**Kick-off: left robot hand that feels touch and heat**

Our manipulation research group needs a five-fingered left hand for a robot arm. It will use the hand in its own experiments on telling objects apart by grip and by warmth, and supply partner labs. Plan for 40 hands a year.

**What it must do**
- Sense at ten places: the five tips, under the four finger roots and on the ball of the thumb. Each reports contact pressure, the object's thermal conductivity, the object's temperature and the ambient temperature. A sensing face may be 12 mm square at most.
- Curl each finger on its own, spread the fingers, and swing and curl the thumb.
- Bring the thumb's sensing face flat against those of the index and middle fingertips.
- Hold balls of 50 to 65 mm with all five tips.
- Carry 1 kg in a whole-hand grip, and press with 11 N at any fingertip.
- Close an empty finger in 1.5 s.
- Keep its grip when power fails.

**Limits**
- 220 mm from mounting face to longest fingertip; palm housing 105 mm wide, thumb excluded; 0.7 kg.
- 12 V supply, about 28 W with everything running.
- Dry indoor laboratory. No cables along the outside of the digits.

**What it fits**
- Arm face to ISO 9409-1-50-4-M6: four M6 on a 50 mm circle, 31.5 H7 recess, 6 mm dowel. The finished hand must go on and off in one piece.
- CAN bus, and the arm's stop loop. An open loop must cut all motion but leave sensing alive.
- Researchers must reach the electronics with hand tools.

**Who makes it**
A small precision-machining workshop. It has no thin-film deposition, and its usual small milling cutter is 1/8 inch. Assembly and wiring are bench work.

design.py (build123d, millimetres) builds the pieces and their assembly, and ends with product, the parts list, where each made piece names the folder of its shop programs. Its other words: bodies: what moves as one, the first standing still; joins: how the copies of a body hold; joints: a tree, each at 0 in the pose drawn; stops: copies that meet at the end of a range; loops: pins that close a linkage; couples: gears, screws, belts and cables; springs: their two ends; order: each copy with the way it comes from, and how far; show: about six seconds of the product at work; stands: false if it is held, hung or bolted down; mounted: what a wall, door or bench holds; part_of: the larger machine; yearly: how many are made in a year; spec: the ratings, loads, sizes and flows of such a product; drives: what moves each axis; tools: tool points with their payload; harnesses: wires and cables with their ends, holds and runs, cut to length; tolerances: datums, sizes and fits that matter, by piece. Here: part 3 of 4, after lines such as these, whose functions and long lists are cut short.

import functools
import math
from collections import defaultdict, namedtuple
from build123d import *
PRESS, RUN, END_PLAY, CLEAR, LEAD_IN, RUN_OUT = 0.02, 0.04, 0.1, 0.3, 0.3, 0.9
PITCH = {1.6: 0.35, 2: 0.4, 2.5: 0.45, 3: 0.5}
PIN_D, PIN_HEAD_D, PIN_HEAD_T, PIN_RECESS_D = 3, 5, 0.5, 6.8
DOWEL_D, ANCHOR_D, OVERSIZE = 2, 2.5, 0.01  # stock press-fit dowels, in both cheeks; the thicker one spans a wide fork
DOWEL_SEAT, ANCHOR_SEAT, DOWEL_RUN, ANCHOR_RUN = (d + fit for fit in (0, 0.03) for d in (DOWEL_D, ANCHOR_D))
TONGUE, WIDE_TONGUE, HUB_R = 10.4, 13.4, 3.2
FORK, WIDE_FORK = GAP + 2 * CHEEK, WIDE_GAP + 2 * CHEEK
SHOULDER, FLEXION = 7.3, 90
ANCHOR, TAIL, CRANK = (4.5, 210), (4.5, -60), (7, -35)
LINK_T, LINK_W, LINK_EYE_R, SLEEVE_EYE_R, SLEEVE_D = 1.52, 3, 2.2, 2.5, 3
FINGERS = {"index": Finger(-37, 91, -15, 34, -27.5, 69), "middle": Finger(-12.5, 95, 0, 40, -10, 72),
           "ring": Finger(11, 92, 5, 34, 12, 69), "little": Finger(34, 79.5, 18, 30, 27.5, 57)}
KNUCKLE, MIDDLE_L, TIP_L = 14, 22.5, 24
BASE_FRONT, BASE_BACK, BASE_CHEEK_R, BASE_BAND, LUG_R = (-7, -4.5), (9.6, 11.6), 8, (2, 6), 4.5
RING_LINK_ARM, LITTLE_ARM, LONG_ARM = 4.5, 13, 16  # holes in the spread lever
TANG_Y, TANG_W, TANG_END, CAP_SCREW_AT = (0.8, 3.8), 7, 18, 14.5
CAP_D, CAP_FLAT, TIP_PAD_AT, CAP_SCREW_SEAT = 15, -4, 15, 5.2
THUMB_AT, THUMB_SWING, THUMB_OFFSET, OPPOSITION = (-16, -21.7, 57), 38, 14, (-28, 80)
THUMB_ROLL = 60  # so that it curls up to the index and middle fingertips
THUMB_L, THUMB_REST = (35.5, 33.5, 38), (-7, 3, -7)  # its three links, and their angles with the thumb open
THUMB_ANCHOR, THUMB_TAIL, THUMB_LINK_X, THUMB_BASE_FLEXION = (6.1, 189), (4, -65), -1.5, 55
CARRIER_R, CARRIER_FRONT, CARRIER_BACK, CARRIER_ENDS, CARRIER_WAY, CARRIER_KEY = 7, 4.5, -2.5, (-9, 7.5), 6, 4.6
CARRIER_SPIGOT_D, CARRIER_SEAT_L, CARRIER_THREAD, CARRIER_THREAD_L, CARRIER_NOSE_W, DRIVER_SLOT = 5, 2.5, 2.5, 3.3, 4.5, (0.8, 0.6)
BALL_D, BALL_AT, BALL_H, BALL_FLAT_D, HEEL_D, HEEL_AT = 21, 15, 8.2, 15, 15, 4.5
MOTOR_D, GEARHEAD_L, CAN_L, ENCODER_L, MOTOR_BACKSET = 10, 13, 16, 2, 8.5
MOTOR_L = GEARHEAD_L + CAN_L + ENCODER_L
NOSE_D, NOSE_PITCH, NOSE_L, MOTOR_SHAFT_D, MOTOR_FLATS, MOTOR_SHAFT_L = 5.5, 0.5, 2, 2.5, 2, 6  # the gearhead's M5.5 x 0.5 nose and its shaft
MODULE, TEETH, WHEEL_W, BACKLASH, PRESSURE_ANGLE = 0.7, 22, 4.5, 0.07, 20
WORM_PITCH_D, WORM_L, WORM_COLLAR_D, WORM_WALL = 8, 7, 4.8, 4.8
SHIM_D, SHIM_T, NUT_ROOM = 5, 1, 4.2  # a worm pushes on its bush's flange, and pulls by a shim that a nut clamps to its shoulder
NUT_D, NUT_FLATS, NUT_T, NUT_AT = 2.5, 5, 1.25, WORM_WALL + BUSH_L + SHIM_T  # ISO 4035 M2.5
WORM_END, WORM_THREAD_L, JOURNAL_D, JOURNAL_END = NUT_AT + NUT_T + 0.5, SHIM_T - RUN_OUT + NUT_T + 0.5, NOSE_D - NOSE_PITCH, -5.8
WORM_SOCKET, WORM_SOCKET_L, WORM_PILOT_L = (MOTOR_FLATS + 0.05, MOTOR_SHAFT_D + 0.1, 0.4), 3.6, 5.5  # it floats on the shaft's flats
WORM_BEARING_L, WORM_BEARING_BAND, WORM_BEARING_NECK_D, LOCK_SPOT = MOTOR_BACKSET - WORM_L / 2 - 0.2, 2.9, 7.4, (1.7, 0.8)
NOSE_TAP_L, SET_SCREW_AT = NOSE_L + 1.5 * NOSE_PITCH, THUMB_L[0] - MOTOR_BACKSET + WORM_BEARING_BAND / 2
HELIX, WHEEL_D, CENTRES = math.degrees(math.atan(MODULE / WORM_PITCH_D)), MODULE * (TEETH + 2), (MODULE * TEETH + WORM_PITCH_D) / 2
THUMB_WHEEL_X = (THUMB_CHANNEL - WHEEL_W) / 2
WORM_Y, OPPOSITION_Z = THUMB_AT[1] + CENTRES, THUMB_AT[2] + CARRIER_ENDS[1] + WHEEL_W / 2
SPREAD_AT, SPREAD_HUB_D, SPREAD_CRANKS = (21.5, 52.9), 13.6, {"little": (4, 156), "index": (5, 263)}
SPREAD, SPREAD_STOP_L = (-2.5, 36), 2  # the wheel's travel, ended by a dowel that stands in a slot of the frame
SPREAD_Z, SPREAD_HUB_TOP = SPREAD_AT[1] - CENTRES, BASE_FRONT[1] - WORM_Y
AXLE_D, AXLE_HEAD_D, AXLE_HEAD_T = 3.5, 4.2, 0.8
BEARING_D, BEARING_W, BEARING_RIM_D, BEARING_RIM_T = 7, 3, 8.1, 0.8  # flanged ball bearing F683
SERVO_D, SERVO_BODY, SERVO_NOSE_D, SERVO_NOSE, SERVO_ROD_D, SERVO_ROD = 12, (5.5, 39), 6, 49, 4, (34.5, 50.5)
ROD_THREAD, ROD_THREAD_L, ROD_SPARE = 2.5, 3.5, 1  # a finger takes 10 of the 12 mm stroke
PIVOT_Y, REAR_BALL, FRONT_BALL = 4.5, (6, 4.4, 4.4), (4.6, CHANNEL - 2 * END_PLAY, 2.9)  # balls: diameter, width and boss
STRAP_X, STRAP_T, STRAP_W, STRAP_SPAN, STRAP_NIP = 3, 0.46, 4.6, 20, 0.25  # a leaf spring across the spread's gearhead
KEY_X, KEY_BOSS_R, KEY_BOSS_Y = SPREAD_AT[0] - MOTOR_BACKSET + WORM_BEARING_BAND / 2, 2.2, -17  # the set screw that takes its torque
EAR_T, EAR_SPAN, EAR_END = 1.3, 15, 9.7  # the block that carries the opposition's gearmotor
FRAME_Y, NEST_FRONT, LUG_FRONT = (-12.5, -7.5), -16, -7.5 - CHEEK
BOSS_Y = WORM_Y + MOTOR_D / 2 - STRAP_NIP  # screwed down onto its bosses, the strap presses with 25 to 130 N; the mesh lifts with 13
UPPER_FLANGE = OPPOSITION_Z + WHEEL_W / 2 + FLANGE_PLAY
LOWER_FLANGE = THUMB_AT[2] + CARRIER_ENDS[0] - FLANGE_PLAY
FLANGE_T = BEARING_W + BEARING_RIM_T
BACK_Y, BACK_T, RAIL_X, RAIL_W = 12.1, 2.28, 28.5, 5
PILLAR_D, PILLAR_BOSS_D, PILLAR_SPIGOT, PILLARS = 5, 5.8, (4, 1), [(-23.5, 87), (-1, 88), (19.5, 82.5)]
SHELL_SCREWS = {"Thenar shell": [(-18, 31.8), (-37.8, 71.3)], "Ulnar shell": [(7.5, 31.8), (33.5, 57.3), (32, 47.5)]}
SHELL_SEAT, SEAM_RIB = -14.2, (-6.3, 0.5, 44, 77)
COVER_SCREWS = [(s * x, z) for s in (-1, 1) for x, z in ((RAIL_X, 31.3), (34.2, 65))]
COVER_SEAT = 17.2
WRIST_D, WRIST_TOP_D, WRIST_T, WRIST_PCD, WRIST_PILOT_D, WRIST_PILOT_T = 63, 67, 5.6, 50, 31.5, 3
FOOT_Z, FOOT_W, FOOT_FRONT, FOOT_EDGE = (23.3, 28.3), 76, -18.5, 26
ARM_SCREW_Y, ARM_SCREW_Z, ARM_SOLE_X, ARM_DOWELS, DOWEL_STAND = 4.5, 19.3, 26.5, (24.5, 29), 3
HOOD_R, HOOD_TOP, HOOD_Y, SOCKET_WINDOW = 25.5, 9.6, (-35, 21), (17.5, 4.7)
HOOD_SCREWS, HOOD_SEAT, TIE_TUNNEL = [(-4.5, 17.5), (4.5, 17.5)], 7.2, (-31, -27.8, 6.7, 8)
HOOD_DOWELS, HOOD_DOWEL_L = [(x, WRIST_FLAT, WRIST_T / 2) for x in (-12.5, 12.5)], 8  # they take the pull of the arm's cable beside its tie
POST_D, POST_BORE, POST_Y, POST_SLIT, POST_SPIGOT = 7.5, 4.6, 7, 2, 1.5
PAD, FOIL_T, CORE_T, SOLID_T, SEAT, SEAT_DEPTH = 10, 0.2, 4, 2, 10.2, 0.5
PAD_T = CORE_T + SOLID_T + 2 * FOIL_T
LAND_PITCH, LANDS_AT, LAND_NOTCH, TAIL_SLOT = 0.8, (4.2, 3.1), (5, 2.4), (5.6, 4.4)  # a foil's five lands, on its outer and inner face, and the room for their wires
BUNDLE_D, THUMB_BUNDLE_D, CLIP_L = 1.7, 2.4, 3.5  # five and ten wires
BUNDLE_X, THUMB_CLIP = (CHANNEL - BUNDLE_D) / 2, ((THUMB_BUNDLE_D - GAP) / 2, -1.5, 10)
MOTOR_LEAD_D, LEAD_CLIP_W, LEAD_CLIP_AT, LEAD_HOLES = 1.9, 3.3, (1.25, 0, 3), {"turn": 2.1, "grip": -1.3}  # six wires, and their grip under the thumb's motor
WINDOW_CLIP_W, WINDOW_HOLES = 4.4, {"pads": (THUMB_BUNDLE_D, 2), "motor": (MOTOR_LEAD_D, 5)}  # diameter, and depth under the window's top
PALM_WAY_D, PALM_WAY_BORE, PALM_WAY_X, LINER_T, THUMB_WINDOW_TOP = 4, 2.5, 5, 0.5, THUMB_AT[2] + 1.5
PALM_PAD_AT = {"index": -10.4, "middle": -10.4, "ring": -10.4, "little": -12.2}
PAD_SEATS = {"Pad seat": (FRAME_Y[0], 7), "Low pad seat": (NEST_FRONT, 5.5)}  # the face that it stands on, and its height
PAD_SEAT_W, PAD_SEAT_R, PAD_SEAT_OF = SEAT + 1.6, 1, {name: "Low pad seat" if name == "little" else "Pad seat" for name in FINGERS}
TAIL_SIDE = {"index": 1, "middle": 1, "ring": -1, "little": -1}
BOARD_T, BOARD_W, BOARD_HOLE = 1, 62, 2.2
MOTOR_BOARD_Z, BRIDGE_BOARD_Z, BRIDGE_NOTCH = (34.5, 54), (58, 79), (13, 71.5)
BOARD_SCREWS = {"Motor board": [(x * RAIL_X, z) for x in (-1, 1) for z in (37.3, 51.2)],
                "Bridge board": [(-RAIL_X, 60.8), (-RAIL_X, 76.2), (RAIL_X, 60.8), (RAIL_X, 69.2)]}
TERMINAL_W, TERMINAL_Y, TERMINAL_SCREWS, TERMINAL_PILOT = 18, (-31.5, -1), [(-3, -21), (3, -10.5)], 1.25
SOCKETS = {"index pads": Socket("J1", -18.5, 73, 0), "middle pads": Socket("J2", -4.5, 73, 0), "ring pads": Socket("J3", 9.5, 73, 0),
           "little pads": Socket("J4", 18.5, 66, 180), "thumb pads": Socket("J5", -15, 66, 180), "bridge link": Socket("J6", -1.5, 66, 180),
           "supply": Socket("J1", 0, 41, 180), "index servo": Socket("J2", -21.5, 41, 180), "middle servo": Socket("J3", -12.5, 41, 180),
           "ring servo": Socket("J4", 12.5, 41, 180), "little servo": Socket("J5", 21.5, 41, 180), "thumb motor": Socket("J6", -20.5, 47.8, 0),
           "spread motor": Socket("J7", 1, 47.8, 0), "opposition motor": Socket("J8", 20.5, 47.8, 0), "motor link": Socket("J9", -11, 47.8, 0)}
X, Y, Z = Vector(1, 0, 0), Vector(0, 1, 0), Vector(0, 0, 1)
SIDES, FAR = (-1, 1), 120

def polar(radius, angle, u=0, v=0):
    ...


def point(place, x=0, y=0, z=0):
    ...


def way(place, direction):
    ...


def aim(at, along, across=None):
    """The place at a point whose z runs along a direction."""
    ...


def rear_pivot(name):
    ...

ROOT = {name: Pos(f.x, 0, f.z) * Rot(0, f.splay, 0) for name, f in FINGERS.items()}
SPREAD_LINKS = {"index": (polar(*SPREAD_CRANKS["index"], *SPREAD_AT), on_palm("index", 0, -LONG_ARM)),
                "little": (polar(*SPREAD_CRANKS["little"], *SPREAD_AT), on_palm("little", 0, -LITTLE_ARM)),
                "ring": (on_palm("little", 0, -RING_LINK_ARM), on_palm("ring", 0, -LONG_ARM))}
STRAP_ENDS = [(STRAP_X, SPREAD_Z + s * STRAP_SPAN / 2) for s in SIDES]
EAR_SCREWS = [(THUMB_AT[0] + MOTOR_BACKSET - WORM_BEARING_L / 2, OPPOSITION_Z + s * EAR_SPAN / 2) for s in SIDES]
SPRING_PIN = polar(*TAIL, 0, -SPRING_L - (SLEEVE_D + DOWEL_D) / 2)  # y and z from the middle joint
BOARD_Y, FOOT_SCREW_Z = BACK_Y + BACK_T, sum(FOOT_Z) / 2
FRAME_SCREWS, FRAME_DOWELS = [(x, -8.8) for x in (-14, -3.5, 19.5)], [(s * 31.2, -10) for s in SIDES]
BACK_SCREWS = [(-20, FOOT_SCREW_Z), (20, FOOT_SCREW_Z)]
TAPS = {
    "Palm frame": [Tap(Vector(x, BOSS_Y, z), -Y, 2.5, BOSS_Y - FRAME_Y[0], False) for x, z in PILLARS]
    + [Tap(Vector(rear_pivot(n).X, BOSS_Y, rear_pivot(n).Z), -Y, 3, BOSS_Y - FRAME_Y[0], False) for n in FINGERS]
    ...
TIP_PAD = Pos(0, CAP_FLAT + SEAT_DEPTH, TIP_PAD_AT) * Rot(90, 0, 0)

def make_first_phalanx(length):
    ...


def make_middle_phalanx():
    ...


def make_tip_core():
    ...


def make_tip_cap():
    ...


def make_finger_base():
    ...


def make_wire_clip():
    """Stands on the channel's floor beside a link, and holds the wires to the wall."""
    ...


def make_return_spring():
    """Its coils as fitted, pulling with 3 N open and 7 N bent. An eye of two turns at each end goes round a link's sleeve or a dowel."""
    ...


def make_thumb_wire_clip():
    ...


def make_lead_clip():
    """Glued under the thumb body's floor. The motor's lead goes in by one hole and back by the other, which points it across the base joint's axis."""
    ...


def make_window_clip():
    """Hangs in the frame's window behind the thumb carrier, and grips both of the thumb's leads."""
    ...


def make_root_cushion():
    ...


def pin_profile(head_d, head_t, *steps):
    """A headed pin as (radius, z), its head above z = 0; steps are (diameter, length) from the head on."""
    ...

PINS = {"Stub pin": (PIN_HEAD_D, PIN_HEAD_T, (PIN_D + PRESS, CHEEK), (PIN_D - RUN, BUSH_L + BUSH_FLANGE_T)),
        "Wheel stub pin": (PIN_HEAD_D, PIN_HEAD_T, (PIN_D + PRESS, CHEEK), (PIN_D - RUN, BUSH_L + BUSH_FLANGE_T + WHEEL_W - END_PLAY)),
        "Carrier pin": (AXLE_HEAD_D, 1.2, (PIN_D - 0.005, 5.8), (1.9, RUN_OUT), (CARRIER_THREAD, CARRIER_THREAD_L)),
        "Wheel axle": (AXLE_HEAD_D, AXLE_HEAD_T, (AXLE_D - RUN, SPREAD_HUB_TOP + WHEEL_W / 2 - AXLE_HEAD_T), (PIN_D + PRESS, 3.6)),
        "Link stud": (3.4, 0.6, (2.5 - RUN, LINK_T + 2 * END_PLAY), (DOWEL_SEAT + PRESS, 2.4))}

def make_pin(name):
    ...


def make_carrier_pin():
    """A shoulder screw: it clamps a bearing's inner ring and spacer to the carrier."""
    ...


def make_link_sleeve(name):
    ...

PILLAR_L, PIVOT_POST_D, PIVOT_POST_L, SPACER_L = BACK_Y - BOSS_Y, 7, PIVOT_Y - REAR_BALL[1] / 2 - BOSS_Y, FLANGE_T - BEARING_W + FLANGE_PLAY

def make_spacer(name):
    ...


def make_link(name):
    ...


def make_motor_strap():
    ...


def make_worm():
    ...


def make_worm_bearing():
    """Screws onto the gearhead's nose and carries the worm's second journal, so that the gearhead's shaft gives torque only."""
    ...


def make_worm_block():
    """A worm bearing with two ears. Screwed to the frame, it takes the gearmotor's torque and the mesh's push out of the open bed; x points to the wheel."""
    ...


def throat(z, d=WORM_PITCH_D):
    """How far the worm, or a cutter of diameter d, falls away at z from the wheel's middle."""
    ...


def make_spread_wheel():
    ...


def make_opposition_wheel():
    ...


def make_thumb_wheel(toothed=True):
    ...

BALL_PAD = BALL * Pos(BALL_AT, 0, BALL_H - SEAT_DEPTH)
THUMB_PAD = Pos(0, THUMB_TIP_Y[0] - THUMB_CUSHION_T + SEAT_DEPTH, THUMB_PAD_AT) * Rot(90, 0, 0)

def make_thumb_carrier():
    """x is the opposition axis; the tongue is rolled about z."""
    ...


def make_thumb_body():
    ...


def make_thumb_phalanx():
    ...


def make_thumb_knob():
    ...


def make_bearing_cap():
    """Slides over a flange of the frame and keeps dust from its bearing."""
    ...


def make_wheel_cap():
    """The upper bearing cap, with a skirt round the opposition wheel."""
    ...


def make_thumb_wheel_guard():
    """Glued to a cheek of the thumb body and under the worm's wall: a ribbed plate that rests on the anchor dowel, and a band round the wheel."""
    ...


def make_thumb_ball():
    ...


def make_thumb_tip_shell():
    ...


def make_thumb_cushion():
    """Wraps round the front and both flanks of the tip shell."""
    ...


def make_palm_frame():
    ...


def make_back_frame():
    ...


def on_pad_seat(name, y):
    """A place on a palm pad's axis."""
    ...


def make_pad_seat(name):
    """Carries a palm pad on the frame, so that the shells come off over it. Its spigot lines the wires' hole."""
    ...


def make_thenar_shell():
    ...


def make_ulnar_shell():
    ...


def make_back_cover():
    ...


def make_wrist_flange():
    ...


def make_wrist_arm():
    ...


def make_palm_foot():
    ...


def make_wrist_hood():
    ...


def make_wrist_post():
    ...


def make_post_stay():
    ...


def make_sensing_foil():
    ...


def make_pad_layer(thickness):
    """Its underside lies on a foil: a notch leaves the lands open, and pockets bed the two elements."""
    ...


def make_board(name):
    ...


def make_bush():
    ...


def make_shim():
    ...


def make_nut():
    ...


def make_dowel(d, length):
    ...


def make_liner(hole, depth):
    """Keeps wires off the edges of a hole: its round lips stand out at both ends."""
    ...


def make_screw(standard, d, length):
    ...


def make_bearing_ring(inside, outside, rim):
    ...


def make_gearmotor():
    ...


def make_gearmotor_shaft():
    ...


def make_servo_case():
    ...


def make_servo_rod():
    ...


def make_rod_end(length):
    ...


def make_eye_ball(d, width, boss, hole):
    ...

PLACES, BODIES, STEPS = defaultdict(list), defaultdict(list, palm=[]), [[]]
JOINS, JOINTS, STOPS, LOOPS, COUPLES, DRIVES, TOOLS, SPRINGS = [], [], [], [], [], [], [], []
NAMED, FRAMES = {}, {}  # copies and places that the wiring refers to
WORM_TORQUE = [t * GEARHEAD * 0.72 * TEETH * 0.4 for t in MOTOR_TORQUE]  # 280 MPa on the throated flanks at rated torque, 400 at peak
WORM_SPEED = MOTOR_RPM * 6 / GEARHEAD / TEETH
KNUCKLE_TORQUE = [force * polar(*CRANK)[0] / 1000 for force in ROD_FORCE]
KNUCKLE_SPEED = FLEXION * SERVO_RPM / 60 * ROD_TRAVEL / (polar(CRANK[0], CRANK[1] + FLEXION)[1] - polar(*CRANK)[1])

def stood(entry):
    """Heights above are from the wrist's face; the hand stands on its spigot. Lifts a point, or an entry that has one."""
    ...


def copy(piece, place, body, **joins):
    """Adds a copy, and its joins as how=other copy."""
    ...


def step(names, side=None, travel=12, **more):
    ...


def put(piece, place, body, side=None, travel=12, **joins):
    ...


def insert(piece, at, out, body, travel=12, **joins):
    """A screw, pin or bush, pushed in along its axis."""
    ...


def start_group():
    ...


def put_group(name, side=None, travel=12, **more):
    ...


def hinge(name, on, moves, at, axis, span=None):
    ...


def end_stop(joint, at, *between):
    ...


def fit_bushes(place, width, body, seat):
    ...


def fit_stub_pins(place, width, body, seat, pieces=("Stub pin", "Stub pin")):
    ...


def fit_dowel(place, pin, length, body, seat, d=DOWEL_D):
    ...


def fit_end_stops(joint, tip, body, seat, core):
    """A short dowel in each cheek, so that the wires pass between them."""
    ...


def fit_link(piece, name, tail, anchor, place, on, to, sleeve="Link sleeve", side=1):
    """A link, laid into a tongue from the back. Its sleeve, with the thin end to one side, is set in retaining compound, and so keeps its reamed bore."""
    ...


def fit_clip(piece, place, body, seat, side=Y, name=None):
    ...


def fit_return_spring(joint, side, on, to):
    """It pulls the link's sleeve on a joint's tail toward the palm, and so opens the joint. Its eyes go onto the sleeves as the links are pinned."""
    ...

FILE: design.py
def fit_pad(name, place, body, seat):
    """Its foils are bonded with silicone adhesive, their elements inward and their masked rings outward; the outer one has no lands outside."""
    out, over = way(place, Z), place * Pos(0, 0, PAD_T) * Rot(0, 180, 0)
    start_group()
    solid = put("Decoupling layer", over * Pos(0, 0, FOIL_T), body)
    core = put("Porous core", place * Pos(0, 0, FOIL_T), body, -out, 5, overmould=solid)
    top = put("Outer foil", over, body, out, 5, glue=solid)
    low = put("Sensing foil", place, body, -out, 5, glue=core)
    JOINS.append([low, seat, "glue"])
    put_group(name, out, 8)
    NAMED[name], FRAMES[name] = (low, top), place


def fit_gearmotor(name, place, body, keyed, onward, bearing="Worm bearing"):
    """A worm in its bush, then the gearmotor with the second bearing. The place is the middle of the worm; onward is the way out of the bed."""
    rotor, face, heading = f"{name} worm", place * Pos(0, 0, -MOTOR_BACKSET), way(place, Z)
    step([worm := copy("Worm", place, rotor)], path=[-heading * (WORM_END - WORM_WALL + 1), onward])
    insert("Shim", point(place, 0, 0, NUT_AT - SHIM_T), heading, rotor, 3)
    insert("Thin nut M2.5", point(place, 0, 0, NUT_AT), heading, rotor, 3)  # set for 0.05 of end play
    start_group()
    step(unit := [copy("Gearmotor", face, body), copy("Gearmotor shaft", face, rotor)])
    put(bearing, aim(face.position, heading, keyed), body, heading, 8)
    put_group(f"{name} motor", path=[-heading * WORM_SOCKET_L, onward])
    hinge(rotor, body, rotor, place.position, heading)
    NAMED[f"{name} motor"], FRAMES[f"{name} motor"] = unit[0], face
    return unit, worm


def drive(joint, unit, torques, speed, **more):
    DRIVES.append({"joint": joint, "by": unit, "rated": round(torques[0], 2), "peak": round(torques[-1], 2), "speed": round(speed), **more})


def worm_drive(name, joint, unit, worm, wheel, ratio, torques=WORM_TORQUE):
    COUPLES.append({"follows": f"{name} worm", "drive": joint, "ratio": ratio, "between": [worm, wheel]})
    drive(joint, unit, torques, WORM_SPEED)


def build_finger(name):
    """From the tip down; then it is laid on the frame."""
    finger, root, side = FINGERS[name], ROOT[name], TAIL_SIDE[name]
    first = root * Pos(0, 0, KNUCKLE)
    middle = first * Pos(0, 0, finger.first)
    tip = middle * Pos(0, 0, MIDDLE_L)
    b0, b1, b2, b3 = "palm" if name == "middle" else f"{name} base", f"{name} first", f"{name} second", f"{name} tip"
    across, along, anchor, tail = way(root, X), way(root, Z), (0, *polar(*ANCHOR)), (0, *polar(*TAIL))
    hinge(f"{name} knuckle", b0, b1, first.position, across, [0, FLEXION])  # an empty fist ends sooner, with the tip on its palm pad
    hinge(f"{name} middle joint", b1, b2, middle.position, across)
    hinge(f"{name} end joint", b2, b3, tip.position, across)
    start_group()
    core = put("Tip core", tip, b3)
    fit_bushes(tip, TONGUE, b3, core)
    fit_link("Tip link", f"{name} tip link", point(tip, *tail), point(middle, *anchor), tip, b3, b1, side=-side)
    fit_dowel(tip, TAIL, 10, b3, core)
    bone2 = put("Middle phalanx", middle, b2, -Y, 20)
    fit_stub_pins(tip, FORK, b2, bone2)
    fit_end_stops(f"{name} end joint", tip, b2, bone2, core)
    fit_bushes(middle, TONGUE, b2, bone2)
    fit_link(f"Knuckle link {finger.first}", f"{name} knuckle link", point(middle, *tail), point(first, *anchor), middle, b2, b0, side=-side)
    fit_return_spring(tip, -side, b2, f"{name} tip link")
    fit_dowel(middle, TAIL, 10, b2, bone2)
    bone1 = put(f"First phalanx {finger.first}", first, b1, -Y, 20)
    fit_stub_pins(middle, FORK, b1, bone1)
    end_stop(f"{name} middle joint", 0, bone2, fit_dowel(middle, ANCHOR, 14, b1, bone1))
    fit_return_spring(middle, -side, b1, f"{name} knuckle link")
    put("Dowel 2x12", aim(point(middle, -6, *SPRING_PIN), across), b1, -across, 25, press=bone1)
    fit_bushes(first, WIDE_TONGUE, b1, bone1)
    base = put("Finger base", root, b0, -along, 25)
    fit_stub_pins(first, WIDE_FORK, b0, base)
    end_stop(f"{name} knuckle", 0, bone1, fit_dowel(first, ANCHOR, 18, b0, base, ANCHOR_D))
    for y, s in zip((BASE_FRONT[0], BASE_BACK[1]), SIDES):
        insert("Flanged bush", point(root, 0, y), s * Y, b0, 5, press=base)
    fit_clip("Wire clip", first * Pos(0, 0, finger.first / 2) * Rot(0, 90 - 90 * side, 0), b1, bone1)
    fit_clip("Wire clip", middle * Pos(0, 0, MIDDLE_L / 2 - 1) * Rot(0, 90 - 90 * side, 0), b2, bone2)
    cap = put("Tip cap", tip, b3, along, 15)
    insert("Cap screw M2x4", point(tip, 0, CAP_SCREW_SEAT, CAP_SCREW_AT), Y, b3)
    fit_pad(f"{name} tip pad", tip * TIP_PAD, b3, cap)
    pivot, eye = rear_pivot(name), point(first, 0, *polar(*CRANK))
    line = (eye - pivot).normalized()
    servo = aim(pivot, line, Y.cross(line))
    end = copy(f"Rod end {finger.rod}", servo * Pos(0, 0, finger.rod), f"{name} rod")
    step([end, copy("Rod end ball", aim(eye, across), b1)], -along, 30)
    fit_dowel(first, CRANK, 12, b1, bone1)
    put_group(f"{name} finger", Y, 40)
    insert("Stub pin", point(root, 0, LUG_FRONT), -Y, "palm", press=NAMED["frame"])
    LOOPS.append({"between": [f"{name} rod", b1], "type": "ball", "at": eye, "axis": across})
    TOOLS.append({"on": cap, "at": (tip * TIP_PAD).position, "payload_kg": 0.2})
    NAMED.update({b1: bone1, b2: bone2, f"{name} base": base})
    FRAMES.update({b1: first, b2: middle, b3: tip, f"{name} servo": servo})


def fit_servo(name):
    """Its rod is screwed onto the finger's rod end, and its rear eye to a post."""
    servo = FRAMES[f"{name} servo"]
    pivot, line = servo.position, way(servo, Z)
    unit = [copy("Push rod servo", servo, f"{name} servo"), copy("Push rod", servo, f"{name} rod")]
    step(unit + [copy("Rear eye ball", aim(pivot, Y), "palm")], path=[-line * (ROD_THREAD_L + 5), Y * 20])
    put("Pivot post", aim((pivot.X, BOSS_Y, pivot.Z), Y), "palm", -Z)
    insert("Cap screw M3x18", pivot + Y * REAR_BALL[1] / 2, Y, "palm", 25)
    JOINTS.append({"name": f"{name} servo", "type": "ball", "on": "palm", "moves": f"{name} servo", "at": pivot, "axis": line})
    JOINTS.append({"name": f"{name} rod", "type": "slide", "on": f"{name} servo", "moves": f"{name} rod", "at": pivot + line * SERVO_NOSE, "axis": line})
    drive(f"{name} knuckle", unit, KNUCKLE_TORQUE, KNUCKLE_SPEED, brake=True)
    NAMED[f"{name} servo"] = unit[0]

def build_thumb(opposition):
    swing = Pos(THUMB_AT) * Rot(0, 0, THUMB_SWING)
    hub = swing * Rot(0, -90, 0)
    lugs = hub * Rot(0, 0, THUMB_ROLL) * Pos(0, 0, THUMB_OFFSET)
    first = lugs * Rot(THUMB_REST[0], 0, 0)
    fork = first * Pos(0, 0, THUMB_L[0])
    second = fork * Rot(THUMB_REST[1], 0, 0)
    tip = second * Pos(0, 0, THUMB_L[1]) * Rot(THUMB_REST[2], 0, 0)
    b0, b1, b2, b3, across, frame = "thumb carrier", "thumb first", "thumb second", "thumb tip", way(lugs, X), NAMED["frame"]
    hinge("thumb opposition", "palm", b0, THUMB_AT, Z, OPPOSITION)
    hinge("thumb base", b0, b1, first.position, across)
    hinge("thumb knuckle", b1, b2, second.position, across, [0, FLEXION])  # in an empty hand its tip meets the palm pads just before
    hinge("thumb end joint", b2, b3, tip.position, across)
    start_group()
    core = put("Tip core", tip, b3)
    fit_bushes(tip, TONGUE, b3, core)
    fit_link("Thumb tip link", "thumb tip link", point(tip, 0, *polar(*TAIL)), point(fork, 0, *polar(*ANCHOR)), tip, b3, b1)
    fit_dowel(tip, TAIL, 10, b3, core)
    bone = put("Thumb phalanx", second, b2, way(second, -Y), 20)
    fit_stub_pins(tip, FORK, b2, bone)
    fit_end_stops("thumb end joint", tip, b2, bone, core)
    fit_bushes(second, WIDE_TONGUE, b2, bone)
    wheel = put("Thumb wheel", second * aim((THUMB_WHEEL_X, 0, 0), X, Y), b2, way(second, Y), 20)
    fit_link("Thumb base link", "thumb base link", point(second, THUMB_LINK_X, *polar(*THUMB_TAIL)), point(lugs, THUMB_LINK_X, *polar(*THUMB_ANCHOR)),
             second, b2, b0, "Short link sleeve")
    key = fit_dowel(second, THUMB_TAIL, 12, b2, bone)
    JOINS.append([wheel, key, "press"])
    start_group()
    body, along = put("Thumb body", first, b1), way(first, Z)
    insert("Flanged bush", point(fork, THUMB_WHEEL_X, CENTRES, WORM_WALL), -along, b1, 45, press=body)
    unit, worm = fit_gearmotor("thumb", fork * aim((THUMB_WHEEL_X, CENTRES, 0), Z, -Y) * Rot(0, 0, WORM_PHASE["thumb"]), b1, -across, -along * 50)
    insert("Set screw M1.6x3", point(first, THUMB_WHEEL_X - MOTOR_D / 2 + LOCK_SPOT[1] - 3, CENTRES, SET_SCREW_AT), -across, b1)
    fit_clip("Lead clip", first * Pos(*LEAD_CLIP_AT), b1, body, -Y, "thumb lead")
    put_group("thumb body", way(first, Y), 30)
    worm_drive("thumb", "thumb knuckle", unit, worm, wheel, -TEETH)
    fit_stub_pins(fork, WIDE_FORK, b1, body, ("Stub pin", "Wheel stub pin"))
    end_stop("thumb knuckle", 0, bone, fit_dowel(fork, ANCHOR, 18, b1, body, ANCHOR_D))
    for s in SIDES:
        insert("Thumb knob", point(fork, s * WIDE_FORK / 2), s * across, b1, 5, glue=body)
    start_group()
    carrier = put("Thumb carrier", hub, b0)
    fit_bushes(lugs, TONGUE, b0, carrier)
    put("Carrier liner", hub * Pos(0, 0, CARRIER_BACK), b0, way(hub, -Z), glue=carrier)
    wheel = put("Opposition wheel", swing * Pos(0, 0, OPPOSITION_Z - THUMB_AT[2]), b0, Z)
    key = put("Dowel 2x8", aim(point(swing, 0, CARRIER_KEY, CARRIER_ENDS[1] + WHEEL_W), -Z), b0, Z, 15, press=carrier)
    JOINS.append([wheel, key, "press"])
    put_group("thumb carrier", -along, 20)
    worm_drive("opposition", "thumb opposition", *opposition, wheel, -TEETH)
    end_stop("thumb opposition", OPPOSITION[0], carrier, frame)
    fit_stub_pins(first, FORK, b1, body)
    fit_dowel(lugs, THUMB_ANCHOR, 10, b0, carrier)
    fit_clip("Thumb wire clip", first * Pos(0, 0, THUMB_CLIP[2]), b1, body, -Y)
    fit_clip("Wire clip", second * Pos(0, 0, THUMB_L[1] / 2) * Rot(0, 180, 0), b2, bone)
    put("Thumb wheel guard", first, b1, way(first, -Y), 20, glue=body)
    shell = put("Thumb tip shell", tip, b3, way(tip, Z), 15)
    insert("Cap screw M2x4", point(tip, 0, CAP_SCREW_SEAT, CAP_SCREW_AT), way(tip, Y), b3)
    fit_pad("thumb tip pad", tip * THUMB_PAD, b3, put("Thumb cushion", tip, b3, way(tip, -Y), 5, glue=shell))
    fit_pad("thumb palm pad", first * BALL_PAD, b1, put("Thumb ball", first, b1, way(first, -Y), glue=body))
    put_group("thumb", -Y, 30)
    for face, s, cap in ((LOWER_FLANGE, -1, "Bearing cap"), (UPPER_FLANGE, 1, "Wheel cap")):
        seat = aim((*THUMB_AT[:2], face + s * (FLANGE_T - BEARING_W)), s * Z)
        put("Bearing spacer", seat * Pos(0, 0, -SPACER_L), b0, s * Z, 6)  # faced to suit, so that the bearings run without play or preload
        step([copy("Bearing outer ring", seat, "palm", press=frame), copy("Bearing inner ring", seat, b0)], s * Z, 6)
        insert("Carrier pin", point(seat, 0, 0, BEARING_W), s * Z, b0)
        put(cap, aim(point(seat, 0, 0, BEARING_W), s * Z, s * X), "palm", s * Z, 11, glue=frame)
    TOOLS.append({"on": shell, "at": (tip * THUMB_PAD).position, "payload_kg": 0.2})
    NAMED.update({b0: carrier, b1: body, b2: bone})
    FRAMES.update({b0: lugs, b1: first, b2: second, b3: tip})


def fit_palm_motor(name, middle, heading, toward, bearing):
    """In its bed in the frame; toward is the way to its wheel."""
    step([copy("Flanged bush", aim(middle + heading * WORM_WALL, -heading), "palm", press=NAMED["frame"])], path=[-heading * 4, Y * 15])
    return fit_gearmotor(name, aim(middle, heading, toward) * Rot(0, 0, WORM_PHASE[name]), "palm", -Y, Y * 15, bearing)


def build_palm():
    frame = NAMED["frame"] = put("Palm frame", Location(), "palm")
    fit_clip("Window clip", aim((THUMB_AT[0], FRAME_Y[1] + 1 - CLIP_L / 2, THUMB_WINDOW_TOP), Y, -X), "palm", frame, Z)
    motor = fit_palm_motor("spread", Vector(SPREAD_AT[0], WORM_Y, SPREAD_Z), X, Z, "Worm bearing")
    put("Motor strap", aim((STRAP_X, BOSS_Y, SPREAD_Z), Y, Z), "palm", Y)
    for x, z in STRAP_ENDS:
        insert("Pan screw M2x5", (x, BOSS_Y + STRAP_T, z), Y, "palm")
    insert("Set screw M1.6x3", (KEY_X, WORM_Y - MOTOR_D / 2 + LOCK_SPOT[1] - 3, SPREAD_Z), -Y, "palm")
    centre = Vector(SPREAD_AT[0], WORM_Y, SPREAD_AT[1])
    wheel, (x, z) = copy("Spread wheel", aim(centre, Y, X), "spread crank"), SPREAD_LINKS["little"][0]
    step([wheel], path=[Z * throat(WHEEL_W / 2), Y * 15])  # its throat goes sideways onto the worm
    insert("Wheel axle", centre + Y * (SPREAD_HUB_TOP - AXLE_HEAD_T - END_PLAY), Y, "palm", press=frame)
    peg = put("Dowel 2x6", aim((x, WORM_Y - WHEEL_W / 2 - SPREAD_STOP_L, z), Y), "spread crank", -Y, press=wheel)
    hinge("spread", "palm", "spread crank", centre, Y, SPREAD)
    for end in SPREAD:
        end_stop("spread", end, peg, frame)
    worm_drive("spread", "spread", *motor, wheel, TEETH, WORM_TORQUE[:1])  # its driver gives 0.11 A at most, to spare the links
    opposition = fit_palm_motor("opposition", Vector(THUMB_AT[0], WORM_Y, OPPOSITION_Z), -X, -Y, "Worm block")
    for x, z in EAR_SCREWS:
        insert("Pan screw M2x5", (x, FRAME_Y[1] + EAR_T, z), Y, "palm")
    for name in FINGERS:
        if name != "middle":
            hinge(f"{name} spread", "palm", f"{name} base", ROOT[name].position, Y)
        build_finger(name)
    put("Dowel 2x8", aim(point(ROOT["middle"], 0, FRAME_Y[0], -LITTLE_ARM), Y), "palm", -Y, press=frame)  # keeps the middle finger from spreading
    for name, ends in SPREAD_LINKS.items():
        body, (a, b) = f"{name} spread link", (Vector(x, BASE_FRONT[1] + END_PLAY, z) for x, z in ends)
        driver = ("little base", NAMED["little base"]) if name == "ring" else ("spread crank", wheel)
        put(f"{name.title()} spread link", aim(a, Y, b - a), body, Y)
        for at, (on, seat) in ((a, driver), (b, (f"{name} base", NAMED[f"{name} base"]))):
            insert("Link stud", at + Y * (LINK_T + END_PLAY), Y, on, 5, press=seat)
        hinge(body, driver[0], body, a, Y)
        LOOPS.append({"between": [body, f"{name} base"], "at": b, "axis": Y})
    for name in FINGERS:
        fit_servo(name)
    for x, z in PILLARS:
        NAMED[x, z] = put("Pillar", aim((x, BACK_Y, z), -Y), "palm", Y, 25)
    back = NAMED["back frame"] = put("Back frame", aim((0, BACK_Y, 0), Y, X), "palm", Y)
    for root in ROOT.values():  # the pins find the fingers' bushes and so locate the back frame; they come off with it, and free the fingers
        insert("Stub pin", point(root, 0, BOARD_Y), Y, "palm", press=back)
    for x, z in PILLARS:
        insert("Button screw M2.5x25", (x, BOARD_Y, z), Y, "palm", 30)
    build_thumb(opposition)


def build_wrist():
    start_group()
    foot = put("Palm foot", Location(), "palm")
    for x, y in FRAME_DOWELS:
        put("Dowel 2x6", Pos(x, y, FOOT_Z[1] + DOWEL_STAND - 6), "palm", Z, press=foot)
    put_group("foot", -Z)
    for x, y in FRAME_SCREWS:
        insert("Cap screw M2.5x6", (x, y, FOOT_Z[0] + 3), -Z, "palm")
    for x, z in BACK_SCREWS:
        insert("Button screw M2.5x8", (x, BOARD_Y, z), Y, "palm")
    start_group()
    flange = put("Wrist flange", Location(), "palm")
    for s in SIDES:
        for x in ARM_DOWELS:
            put("Dowel 2x6", Pos(s * x, 0, WRIST_T + DOWEL_STAND - 6), "palm", Z, press=flange)
        put("Wrist arm", Rot(0, 0, 90 - 90 * s), "palm", Z)
        for t in SIDES:
            insert("Cap screw M3x8", (s * ARM_SOLE_X, t * ARM_SCREW_Y, 3.2), -Z, "palm")
    for at in HOOD_DOWELS:
        put("Dowel 2x8", aim(at, Y) * Pos(0, 0, -HOOD_DOWEL_L / 2), "palm", -Y, press=flange)
    step([hood := copy("Wrist hood", Location(), "palm")], path=[-Y * HOOD_DOWEL_L, Z * 12])
    for x, y in HOOD_SCREWS:
        insert("Pan screw M2x5", (x, y, HOOD_SEAT), Z, "palm")
    put("Terminal board", aim((0, 0, WRIST_T), -Z, X), "palm", -Z)
    for x, y in TERMINAL_SCREWS:
        insert("Tapping screw 1.6x4.5", (x, y, WRIST_T - BOARD_T), -Z, "palm")
    put("Wrist post", Pos(0, POST_Y, HOOD_TOP - POST_SPIGOT), "palm", Z, glue=hood)
    put("Post stay", Location(), "palm", Z, 25, glue=hood)
    put_group("wrist", -Z, 20)
    for s in SIDES:
        for t in SIDES:
            insert("Cap screw M3x10", (s * (FOOT_W / 2 - 3.5), t * ARM_SCREW_Y, ARM_SCREW_Z), s * X, "palm", 15)


def close_palm():
    for name, screws in BOARD_SCREWS.items():
        put(name, aim((0, BOARD_Y, 0), Y, X), "palm", Y)
        for x, z in screws:
            insert("Pan screw M2x3", (x, BOARD_Y + BOARD_T, z), Y, "palm")
    for finger, piece in PAD_SEAT_OF.items():
        face, height = PAD_SEATS[piece]
        put("Root cushion", ROOT[finger] * Pos(0, LUG_FRONT, 0) * Rot(90, 0, 0), "palm", -Y, glue=NAMED["frame"])
        seat = put(piece, on_pad_seat(finger, face), "palm", -Y, glue=NAMED["frame"])
        fit_pad(f"{finger} palm pad", on_pad_seat(finger, face - height), "palm", seat)
    for name, screws in SHELL_SCREWS.items():
        put(name, Location(), "palm", -Y, 70)
        for x, z in screws:
            insert("Cap screw M2x6", (x, SHELL_SEAT, z), -Y, "palm")
    put("Back cover", Location(), "palm", Y, 40)
    for x, z in COVER_SCREWS:
        insert("Pan screw M2x5", (x, COVER_SEAT, z), Y, "palm")


# each worm is turned so that a groove faces a tooth of its wheel
WORM_PHASE = {"spread": 90 * TEETH, "opposition": (90 - THUMB_SWING) * TEETH, "thumb": -THUMB_REST[1] * TEETH}
build_palm()
build_wrist()
close_palm()

# ================================================================ wiring
PAD_NETS = ["BOTTOM_COLD", "BOTTOM_HOT", "GND", "TOP_HOT", "TOP_COLD"]  # in the plug, and on the bottom foil's lands
SUPPLY_NETS = ["VM", "VM", "VM", "+12V", "GND", "GND", "GND", "GND", "CANH", "CANL"]
LINK_NETS = ["+4V", "GND", "SDA", "GND", "SCL"]  # five ways, so that it can't change places with a servo's plug


def digit_nets(digit):
    return [net if net == "GND" else f"{digit}_{pad}_{net}".upper() for pad in ("tip", "palm") for net in PAD_NETS]


def servo_nets(name):
    return [f"{name.upper()}_VM", "GND", "TX", "RX"]


def motor_nets(name):
    return [f"{name.upper()}_M1", f"{name.upper()}_M2", "+3V3", "GND", f"{name.upper()}_A", f"{name.upper()}_B"]


# Rails:  12 V, 2.35 A, from the arm by the wrist socket and a 3 A fuse
#         +12V  0.2 A, behind a 0.75 A fuse; feeds the 4 V converter
#         VM    12 V, 2.15 A, by the terminal board's switch, which opens with the arm's stop loop and so cuts all drives
#         +4V   0.45 A, motor board U3; by the link to the bridge board
#         +3V3  one regulator on each board: controller, CAN and encoders 0.1 A; bridges and converters 0.35 A
# Loads:  four servos, 0.4 A each behind a 0.75 A fuse, with their own drivers, brakes and sensors: VM and the serial bus, by the servo leads
#         three gearmotors, 0.22 A each, the spread's 0.11 A: H-bridges U11 to U13, encoders on the controller's inputs, by the motor leads
#         ten pads, two bridges each: one amplifier cell and converter a digit, by the pad harnesses; a slack loop joins each top foil
# At power-up the fingers open; then thumb, opposition and spread are zeroed on their open stops, at a quarter of their current
# Each lead is soldered to its pad on the bench, threaded as its digit is built, and potted in its slot; the order has them all in one step
HARNESSES = []
HAIR, FINE, LEAD, HEAVY = "AWG36 PTFE flex", "AWG32 PTFE flex", "AWG30 PTFE flex", "AWG28 PTFE"
COLOURS = {"VM": "red", "+12V": "orange", "+4V": "red", "+3V3": "orange", "GND": "black"}
PAD_COLOURS = ["blue", "brown", "black", "grey", "white"]
SLOT_Z = (MOTOR_BOARD_Z[1] + BRIDGE_BOARD_Z[0]) / 2  # between the boards
TIES = {"index": (0, -65, 4), "middle": (1, -140, 4), "ring": (1, -40, 7)}  # pillar, degrees round it, y
FREE_LENGTHS = {"loop": [9], "link": [17], "thumb motor": [29, 35, 16, 9], "spread motor": [50], "opposition motor": [32],
                "index pads": [17, 23, 55, 32, 25], "middle pads": [17, 23, 50, 35, 25], "ring pads": [17, 25, 45, 32, 25],
                "little pads": [26, 23, 50, 30, 25], "thumb pads": [31, 40, 13, 45, 37],
                "index servo": [20], "middle servo": [20], "ring servo": [20], "little servo": [20], "supply": [45]}


def plug(socket, board):
    return {"board": f"{board} board-1", "ref": SOCKETS[socket].ref, "keyed": "by its length and a label"}


def harness(name, ends, holds, runs, wires):
    """A run lists ends, holds and points; the free lengths go in between, in turn."""
    lengths = iter(FREE_LENGTHS["loop" if name.endswith("loop") else name])
    runs = [[part for via in run[:-1] for part in ([via, next(lengths)] if isinstance(via, str) else [stood(via)])] + run[-1:] for run in runs]
    ends, holds = ({key: stood(entry) for key, entry in table.items()} for table in (ends, holds))
    HARNESSES.append({"name": name.capitalize(), "after": "@little palm pad", "ends": ends, "holds": holds, "runs": runs, "wires": wires})


def pin_to_pin(nets, size, amps):
    return [[net, f"plug.{pin}", f"far.{pin}", f"{size} {COLOURS.get(net, ('white', 'blue')[pin % 2])}", current] for pin, (net, current) in enumerate(zip(nets, amps), 1)]


def clipped(link, x, y=0):
    return {"by": NAMED[link, "clip"], "at": point(FRAMES[link, "clip"], x, y), "along": way(FRAMES[link, "clip"], Z)}


def on_lands(foil, place, x, z, out):
    inner = 0 < z < PAD_T
    return {"on": foil, "by": "solder", "at": point(place, x, -LANDS_AT[inner], z), "out": way(place, out), "row": way(place, X), "pitch": LAND_PITCH}


def pad_harness(digit, holds, runs):
    """The lead ends under each bottom foil. Three of its plated lands go on to the top foil in a loop, which leaves the core free to squeeze."""
    ends, nets = {"plug": {**plug(f"{digit} pads", "Bridge"), "fitted_in_place": True}}, digit_nets(digit)
    for pad, out, onward in (("tip", (-Y - 0.8 * Z).normalized(), nets[2:5]), ("palm", -Z, nets[7:])):
        (low, top), place, lift = NAMED[f"{digit} {pad} pad"], FRAMES[f"{digit} {pad} pad"], FOIL_T + 0.25
        ends[pad] = on_lands(low, place, 0, -0.35, out)
        harness(f"{digit} {pad} loop", {"low": on_lands(low, place, LAND_PITCH, lift, -Y), "top": on_lands(top, place, LAND_PITCH, PAD_T - lift, -Y)}, {},
                [["low", "top"]], [[net, f"low.{k}", f"top.{k}", f"{HAIR} {colour}", 0.03] for k, (net, colour) in enumerate(zip(onward, PAD_COLOURS[2:]), 1)])
    harness(f"{digit} pads", ends, holds, runs,
            [[net, f"plug.{k + 1}", f"{('tip', 'palm')[k // 5]}.{k % 5 + 1}", f"{FINE} {PAD_COLOURS[k % 5]}", 0.03] for k, net in enumerate(nets)])


def wire_finger(name):
    root, side, socket, servo = ROOT[name], TAIL_SIDE[name], SOCKETS[f"{name} pads"], FRAMES[f"{name} servo"]
    x, hole = side * BUNDLE_X, [point(root, side * PALM_WAY_X, PAD_SEATS[PAD_SEAT_OF[name]][0] + y, PALM_PAD_AT[name]) for y in (6, 0)]
    if name in TIES:
        pillar, angle, y = TIES[name]
        u, v = polar(PILLAR_D / 2 + 1.3, angle, *PILLARS[pillar])
        fork, down = {"tie": NAMED[PILLARS[pillar]], "at": (u, y, v), "along": -Y}, [((socket.x + u) / 2, BOARD_Y, BRIDGE_BOARD_Z[1] + 3)]
    else:
        fork, down = {"at": (socket.x + 4, 3, 67), "along": Z}, [(socket.x + 1, BOARD_Y, SLOT_Z), (socket.x + 1.5, 6, SLOT_Z + 2)]
    holds = {"fork": fork, "first": clipped(f"{name} first", BUNDLE_X), "second": clipped(f"{name} second", BUNDLE_X)}
    knuckle, middle, end = (point(FRAMES[f"{name} {link}"], x) for link in ("first", "second", "tip"))
    pad_harness(name, holds, [["plug", *down, "fork"], ["fork", *hole, "palm"],
                              ["fork", point(root, side * 4, -0.5), knuckle, "first", middle, "second", end, "tip"]])
    inward, socket = math.copysign(4.2, SOCKETS[f"{name} servo"].x - servo.position.X), SOCKETS[f"{name} servo"]
    lead = {"on": NAMED[f"{name} servo"], "by": "lead", "at": point(servo, inward, 2.5, SERVO_BODY[0]), "out": way(servo, -Z), "row": Y, "pitch": 0.75}
    harness(f"{name} servo", {"plug": plug(f"{name} servo", "Motor"), "far": lead}, {},
            [["plug", ((socket.x + lead["at"].X) / 2, BACK_Y, MOTOR_BOARD_Z[0] - 3), "far"]], pin_to_pin(servo_nets(name), LEAD, (0.4, 0.4, 0.01, 0.01)))


def wire_motor(name, offset, *via, sideways=False, **holds):
    place = FRAMES[f"{name} motor"]
    lead = {"on": NAMED[f"{name} motor"], "by": "lead", "at": point(place, 0, 0, sideways * ENCODER_L / 2 - MOTOR_L) + offset, "pitch": 0.7,
            "out": offset.normalized() if sideways else way(place, -Z), "row": way(place, Z).cross(offset).normalized()}
    harness(f"{name} motor", {"plug": {**plug(f"{name} motor", "Motor"), "fitted_in_place": True}, "far": lead}, holds, [["plug", *via, "far"]],
            pin_to_pin(motor_nets(name), FINE, (0.22, 0.22, 0.01, 0.01, 0.01, 0.01)))


def wire_thumb():
    lugs, first, second, tip = (FRAMES[f"thumb {link}"] for link in ("carrier", "first", "second", "tip"))
    holds = {"frame": clipped("palm", 0, -WINDOW_HOLES["pads"][1]), "first": clipped("thumb first", *THUMB_CLIP[:2]), "second": clipped("thumb second", BUNDLE_X)}
    pad_harness("thumb", holds, [["plug", (-17.5, BOARD_Y, SLOT_Z + 0.5), (-19, 4, SLOT_Z + 1), "frame", Vector(THUMB_AT) + 1.2 * Z, point(lugs, -1.5, -0.5), "first"],
                                 ["first", point(first, -3.5, -4.5, BALL_AT + 4), "palm"],
                                 ["first", point(second, -3.5), "second", point(tip, -BUNDLE_X), "tip"]])
    grips = {name: clipped("thumb lead", 0, y) for name, y in LEAD_HOLES.items()}
    wire_motor("thumb", way(first, (*polar(MOTOR_D / 2, -100), 0)), (-21, BOARD_Y, SLOT_Z - 0.5), (-19.5, 3, SLOT_Z - 2), "frame", Vector(THUMB_AT) - 1.3 * Z,
               "grip", point(first, 2.5, 0, 10), "turn", sideways=True, frame=clipped("palm", 0, -WINDOW_HOLES["motor"][1]), **grips)  # it crosses the opposition axis in the carrier, under the pads' lead


def wire_palm():
    wire_motor("spread", 3.5 * Y, (1, BOARD_Y, SLOT_Z), (0, 2, SLOT_Z - 1), (-9, -3.5, SLOT_Z - 3), (-19, -3, SPREAD_Z + 4))
    wire_motor("opposition", MOTOR_D / 2 * Y, (22.5, BOARD_Y, SLOT_Z), (22.5, 6, SLOT_Z + 3), sideways=True)
    harness("link", {"plug": plug("motor link", "Motor"), "far": plug("bridge link", "Bridge")}, {}, [["plug", "far"]], pin_to_pin(LINK_NETS, LEAD, (0.45, 0.45, 0.01, 0.45, 0.01)))
    harness("supply", {"plug": {**plug("supply", "Motor"), "fitted_in_place": True}, "far": {"board": "Terminal board-1", "ref": "J2"}}, {},
            [["plug", (0, POST_Y, FOOT_Z[1]), (0, POST_Y, HOOD_TOP), "far"]], pin_to_pin(SUPPLY_NETS, HEAVY, (0.72, 0.72, 0.72, 0.2, 0.6, 0.6, 0.6, 0.6, 0.05, 0.05)))


for finger_name in FINGERS:
    wire_finger(finger_name)
wire_thumb()
wire_palm()


def copies(name, piece):
    return [Pos(0, 0, WRIST_PILOT_T) * place * piece for place in PLACES[name]]


if __name__ == "__main__":
    assembly = Compound(children=[
        *copies("Wrist flange", make_wrist_flange()),  # Wrist flange
        *copies("Wrist arm", make_wrist_arm()),  # Wrist arm
        *copies("Wrist hood", make_wrist_hood()),  # Wrist hood
        *copies("Wrist post", make_wrist_post()),  # Wrist post
        *copies("Post stay", make_post_stay()),  # Post stay
        *copies("Palm foot", make_palm_foot()),  # Palm foot
        *copies("Palm frame", make_palm_frame()),  # Palm frame
        *copies("Back frame", make_back_frame()),  # Back frame
        *copies("Pillar", make_spacer("Pillar")),  # Pillar
        *copies("Pivot post", make_spacer("Pivot post")),  # Pivot post
        *copies("Bearing spacer", make_spacer("Bearing spacer")),  # Bearing spacer
        *copies("Motor strap", make_motor_strap()),  # Motor strap
        *copies("Thenar shell", make_thenar_shell()),  # Thenar shell
        *copies("Ulnar shell", make_ulnar_shell()),  # Ulnar shell
        *copies("Back cover", make_back_cover()),  # Back cover
        *copies("Root cushion", make_root_cushion()),  # Root cushion
        *copies("Finger base", make_finger_base()),  # Finger base
        *copies("First phalanx 30", make_first_phalanx(30)),  # First phalanx 30
        *copies("First phalanx 34", make_first_phalanx(34)),  # First phalanx 34
        *copies("First phalanx 40", make_first_phalanx(40)),  # First phalanx 40
        *copies("Middle phalanx", make_middle_phalanx()),  # Middle phalanx
        *copies("Tip core", make_tip_core()),  # Tip core
        *copies("Wire clip", make_wire_clip()),  # Wire clip
        *copies("Thumb wire clip", make_thumb_wire_clip()),  # Thumb wire clip
        *copies("Lead clip", make_lead_clip()),  # Lead clip
        *copies("Window clip", make_window_clip()),  # Window clip
        *copies("Return spring", make_return_spring()),  # Return spring
        *copies("Tip cap", make_tip_cap()),  # Tip cap
        *copies("Thumb carrier", make_thumb_carrier()),  # Thumb carrier
        *copies("Thumb body", make_thumb_body()),  # Thumb body
        *copies("Thumb phalanx", make_thumb_phalanx()),  # Thumb phalanx
        *copies("Bearing cap", make_bearing_cap()),  # Bearing cap
        *copies("Wheel cap", make_wheel_cap()),  # Wheel cap
        *copies("Thumb wheel guard", make_thumb_wheel_guard()),  # Thumb wheel guard
        *copies("Thumb knob", make_thumb_knob()),  # Thumb knob
        *copies("Thumb ball", make_thumb_ball()),  # Thumb ball
        *copies("Thumb tip shell", make_thumb_tip_shell()),  # Thumb tip shell
        *copies("Thumb cushion", make_thumb_cushion()),  # Thumb cushion
        *copies("Knuckle link 30", make_link("Knuckle link 30")),  # Knuckle link 30
        *copies("Knuckle link 34", make_link("Knuckle link 34")),  # Knuckle link 34
        *copies("Knuckle link 40", make_link("Knuckle link 40")),  # Knuckle link 40
        *copies("Tip link", make_link("Tip link")),  # Tip link
        *copies("Thumb base link", make_link("Thumb base link")),  # Thumb base link
        *copies("Thumb tip link", make_link("Thumb tip link")),  # Thumb tip link
        *copies("Index spread link", make_link("Index spread link")),  # Index spread link
        *copies("Little spread link", make_link("Little spread link")),  # Little spread link
        *copies("Ring spread link", make_link("Ring spread link")),  # Ring spread link
        *copies("Stub pin", make_pin("Stub pin")),  # Stub pin
        *copies("Wheel stub pin", make_pin("Wheel stub pin")),  # Wheel stub pin
        *copies("Carrier pin", make_carrier_pin()),  # Carrier pin
        *copies("Wheel axle", make_pin("Wheel axle")),  # Wheel axle
        *copies("Link stud", make_pin("Link stud")),  # Link stud
        *copies("Link sleeve", make_link_sleeve("Link sleeve")),  # Link sleeve
        *copies("Short link sleeve", make_link_sleeve("Short link sleeve")),  # Short link sleeve
        *copies("Worm", make_worm()),  # Worm
        *copies("Worm bearing", make_worm_bearing()),  # Worm bearing
        *copies("Worm block", make_worm_block()),  # Worm block
        *copies("Spread wheel", make_spread_wheel()),  # Spread wheel
        *copies("Opposition wheel", make_opposition_wheel()),  # Opposition wheel
        *copies("Thumb wheel", make_thumb_wheel()),  # Thumb wheel
        *copies("Sensing foil", make_sensing_foil()),  # Sensing foil
        *copies("Outer foil", make_sensing_foil()),  # Outer foil
        *copies("Porous core", make_pad_layer(CORE_T)),  # Porous core
        *copies("Decoupling layer", make_pad_layer(SOLID_T)),  # Decoupling layer
        *copies("Pad seat", make_pad_seat("Pad seat")),  # Pad seat
        *copies("Low pad seat", make_pad_seat("Low pad seat")),  # Low pad seat
        *copies("Bridge board", make_board("Bridge board")),  # Bridge board
        *copies("Motor board", make_board("Motor board")),  # Motor board
        *copies("Terminal board", make_board("Terminal board")),  # Terminal board
        *copies("Push rod servo", make_servo_case()),  # Push rod servo
        *copies("Push rod", make_servo_rod()),  # Push rod
        *copies("Rod end 57", make_rod_end(57)),  # Rod end 57
        *copies("Rod end 69", make_rod_end(69)),  # Rod end 69
        *copies("Rod end 72", make_rod_end(72)),  # Rod end 72
        *copies("Rear eye ball", make_eye_ball(*REAR_BALL, 3.1)),  # Rear eye ball
        *copies("Rod end ball", make_eye_ball(*FRONT_BALL, DOWEL_RUN)),  # Rod end ball
        *copies("Gearmotor", make_gearmotor()),  # Gearmotor
        *copies("Gearmotor shaft", make_gearmotor_shaft()),  # Gearmotor shaft
        *copies("Bearing outer ring", make_bearing_ring(4.36, BEARING_D, BEARING_RIM_D)),  # Bearing outer ring
        *copies("Bearing inner ring", make_bearing_ring(PIN_D, 4.3, 4.3)),  # Bearing inner ring
        *copies("Flanged bush", make_bush()),  # Flanged bush
        *copies("Shim", make_shim()),  # Shim
        *copies("Thin nut M2.5", make_nut()),  # Thin nut M2.5
        *copies("Dowel 2x4", make_dowel(DOWEL_D, 4)),  # Dowel 2x4
        *copies("Dowel 2x6", make_dowel(DOWEL_D, 6)),  # Dowel 2x6
        *copies("Dowel 2x8", make_dowel(DOWEL_D, 8)),  # Dowel 2x8
        *copies("Dowel 2x10", make_dowel(DOWEL_D, 10)),  # Dowel 2x10
        *copies("Dowel 2x12", make_dowel(DOWEL_D, 12)),  # Dowel 2x12
        *copies("Dowel 2x14", make_dowel(DOWEL_D, 14)),  # Dowel 2x14
        *copies("Dowel 2.5x18", make_dowel(ANCHOR_D, 18)),  # Dowel 2.5x18
        *copies("Carrier liner", make_liner(CARRIER_WAY, CARRIER_FRONT - CARRIER_BACK)),  # Carrier liner
        *copies("Cap screw M2x4", make_screw("ISO4762", 2, 4)),  # Cap screw M2x4
        *copies("Cap screw M2x6", make_screw("ISO4762", 2, 6)),  # Cap screw M2x6
        *copies("Cap screw M2.5x6", make_screw("ISO4762", 2.5, 6)),  # Cap screw M2.5x6
        *copies("Cap screw M3x8", make_screw("ISO4762", 3, 8)),  # Cap screw M3x8
        *copies("Cap screw M3x10", make_screw("ISO4762", 3, 10)),  # Cap screw M3x10
        *copies("Cap screw M3x18", make_screw("ISO4762", 3, 18)),  # Cap screw M3x18
        *copies("Button screw M2.5x8", make_screw("ISO7380", 2.5, 8)),  # Button screw M2.5x8
        *copies("Button screw M2.5x25", make_screw("ISO7380", 2.5, 25)),  # Button screw M2.5x25
        *copies("Pan screw M2x3", make_screw("ISO7045", 2, 3)),  # Pan screw M2x3
        *copies("Pan screw M2x5", make_screw("ISO7045", 2, 5)),  # Pan screw M2x5
        *copies("Set screw M1.6x3", make_screw("ISO4026", 1.6, 3)),  # Set screw M1.6x3

        *copies("Tapping screw 1.6x4.5", make_screw("TAPPING", 1.6, 4.5)),  # Tapping screw 1.6x4.5
    ])

AL6061, AL7075, STAINLESS, PIN_STEEL, BRONZE, NYLON = "aluminium 6061-T6", "aluminium 7075-T6", "stainless steel 304", "stainless steel 420", "phosphor bronze", "PA12"
BALL_STEEL, SPRING_STEEL = "bearing steel 100Cr6", "stainless spring steel 301"
SILICONE = "silicone"  # PDMS
SPONGE = "foam"  # open-cell PDMS with 2% of silver, three quarters pores: cast with citric acid grains, which ethanol leaches out
LAMINATE = "FR4"
YELLOW, LILAC, PALE_LILAC, BLACK, SILVER = "#e6eaa8 anodised aluminium", "#a4a2d3 anodised aluminium", "#babdda anodised aluminium", "#26282a anodised aluminium", "#e8e8ec anodised aluminium"
STEEL, WHITE, AMBER, BROWN = "stainless steel", "white plastic", "#d98a12 plastic", "#a3770f plastic"
SERVO = "micro linear servo actuator 12 V 0.4 A, 50:1 and ball screw, 12 mm stroke, 293 N rated and held to that by its driver, power-off brake slipping at 320 N, spherical eyes, position and force sensors"
BEARING = "flanged ball bearing F683-2RS, 3 x 7 x 3"
ROD_END = "spherical rod end, 2 mm bore, M2.5 stem with collar"
GEARMOTOR = "coreless DC gear motor 10 mm 12 V 0.22 A, planetary 96:1, threaded nose, with encoder"


def made(name, material, finish, **more):
    return {name: {"folder": name.lower().replace(" ", "_"), "material": material, "finish": finish, **more}}


def thread(male, d, start, along, length, pitch=None):
    return {"male": male, "d": d, "pitch": pitch or PITCH[d], "from": Vector(start), "to": Vector(start) + along * length}


def rod_thread(male, top, length):
    return [thread(male, ROD_THREAD, (0, 0, top), -Z, length)]


def nose_thread(male, length):
    return [thread(male, NOSE_D, (0, 0, 0), Z, length, NOSE_PITCH)]


def grasp(index, middle, ring, little, thumb, **more):
    return {**{f"{name} knuckle": angle for name, angle in zip((*FINGERS, "thumb"), (index, middle, ring, little, thumb))}, **more}


product = {
    "name": "Five-finger robot hand with ten quadruple tactile pads",
    "yearly": 40,
    "pieces": {
        **made("Wrist flange", AL6061, SILVER),
        **made("Wrist arm", AL6061, PALE_LILAC),
        **made("Wrist hood", NYLON, "#bcc0e0 plastic"),
        **made("Wrist post", NYLON, "#8c8c92 plastic"),
        **made("Post stay", NYLON, WHITE),
        **made("Palm foot", AL6061, SILVER),
        **made("Palm frame", AL7075, PALE_LILAC),
        **made("Back frame", AL7075, PALE_LILAC),
        **made("Pillar", AL6061, "aluminium"),
        **made("Pivot post", AL7075, "aluminium"),
        **made("Motor strap", SPRING_STEEL, STEEL, flexible=True),
        **made("Thenar shell", NYLON, BROWN),
        **made("Ulnar shell", NYLON, BROWN),
        **made("Back cover", NYLON, BROWN),
        **made("Root cushion", NYLON, "#3b7f77 plastic"),
        **made("Finger base", AL7075, BLACK),
        **made("First phalanx 30", AL7075, YELLOW),
        **made("First phalanx 34", AL7075, YELLOW),
        **made("First phalanx 40", AL7075, YELLOW),
        **made("Middle phalanx", AL7075, LILAC),
        **made("Tip core", AL7075, BLACK),
        **made("Wire clip", NYLON, "black plastic"),
        **made("Thumb wire clip", NYLON, "black plastic"),
        **made("Lead clip", NYLON, "black plastic"),
        **made("Window clip", NYLON, "black plastic"),
        **made("Return spring", "spring steel", "blackened steel"),
        **made("Tip cap", NYLON, "#e6b8b6 plastic"),
        **made("Thumb carrier", AL7075, "#1f5a24 anodised aluminium", threads=[thread(False, t.size, t.at, t.along, t.depth) for t in TAPS["Thumb carrier"]]),
        **made("Thumb body", AL7075, "#5a5e78 anodised aluminium"),
        **made("Thumb phalanx", AL7075, "#eab6b2 anodised aluminium"),
        **made("Bearing cap", NYLON, "#16331a plastic"),
        **made("Wheel cap", NYLON, "#16331a plastic"),
        **made("Thumb wheel guard", NYLON, "black plastic"),
        **made("Thumb knob", AL6061, PALE_LILAC),
        **made("Thumb ball", NYLON, "#3c9440 plastic"),
        **made("Thumb tip shell", NYLON, "#cfe3cf plastic"),
        **made("Thumb cushion", NYLON, "#5faa5c plastic"),
        **made("Knuckle link 30", STAINLESS, STEEL),
        **made("Knuckle link 34", STAINLESS, STEEL),
        **made("Knuckle link 40", STAINLESS, STEEL),
        **made("Tip link", STAINLESS, STEEL),
        **made("Thumb base link", STAINLESS, STEEL),
        **made("Thumb tip link", STAINLESS, STEEL),
        **made("Index spread link", STAINLESS, STEEL),
        **made("Little spread link", STAINLESS, STEEL),
        **made("Ring spread link", STAINLESS, STEEL),
        **made("Stub pin", PIN_STEEL, STEEL),
        **made("Wheel stub pin", PIN_STEEL, STEEL),
        **made("Carrier pin", PIN_STEEL, STEEL, threads=[thread(True, CARRIER_THREAD, (0, 0, pin_profile(*PINS["Carrier pin"])[-1][1]), Z, CARRIER_THREAD_L)]),
        **made("Bearing spacer", STAINLESS, STEEL),
        **made("Wheel axle", PIN_STEEL, STEEL),
        **made("Link stud", PIN_STEEL, STEEL),
        **made("Link sleeve", BRONZE, BRONZE),
        **made("Short link sleeve", BRONZE, BRONZE),
        **made("Worm", "alloy steel 42CrMo4", "blackened steel", threads=[thread(True, NUT_D, (0, 0, WORM_END), -Z, WORM_THREAD_L)]),
        **made("Worm bearing", BRONZE, BRONZE, threads=nose_thread(False, NOSE_TAP_L)),
        **made("Worm block", BRONZE, BRONZE, threads=nose_thread(False, NOSE_TAP_L)),
        **made("Spread wheel", BRONZE, BRONZE),
        **made("Opposition wheel", BRONZE, BRONZE),
        **made("Thumb wheel", BRONZE, BRONZE),
        **made("Sensing foil", LAMINATE, AMBER),
        **made("Outer foil", LAMINATE, AMBER),
        **made("Porous core", SPONGE, "#b4bac6 plastic"),
        **made("Decoupling layer", SILICONE, "#7fb0b0 plastic"),
        **made("Pad seat", NYLON, BROWN),
        **made("Low pad seat", NYLON, BROWN),
        **made("Bridge board", LAMINATE, "#1d6b3a plastic"),
        **made("Motor board", LAMINATE, "#1d6b3a plastic"),
        **made("Terminal board", LAMINATE, "#1d6b3a plastic"),
        "Push rod servo": {"bought": SERVO, "finish": "aluminium", "material": STAINLESS, "grams": 23},
        "Push rod": {"bought": SERVO, "finish": STEEL, "material": STAINLESS, "threads": rod_thread(False, SERVO_ROD[1], ROD_THREAD_L + 1)},
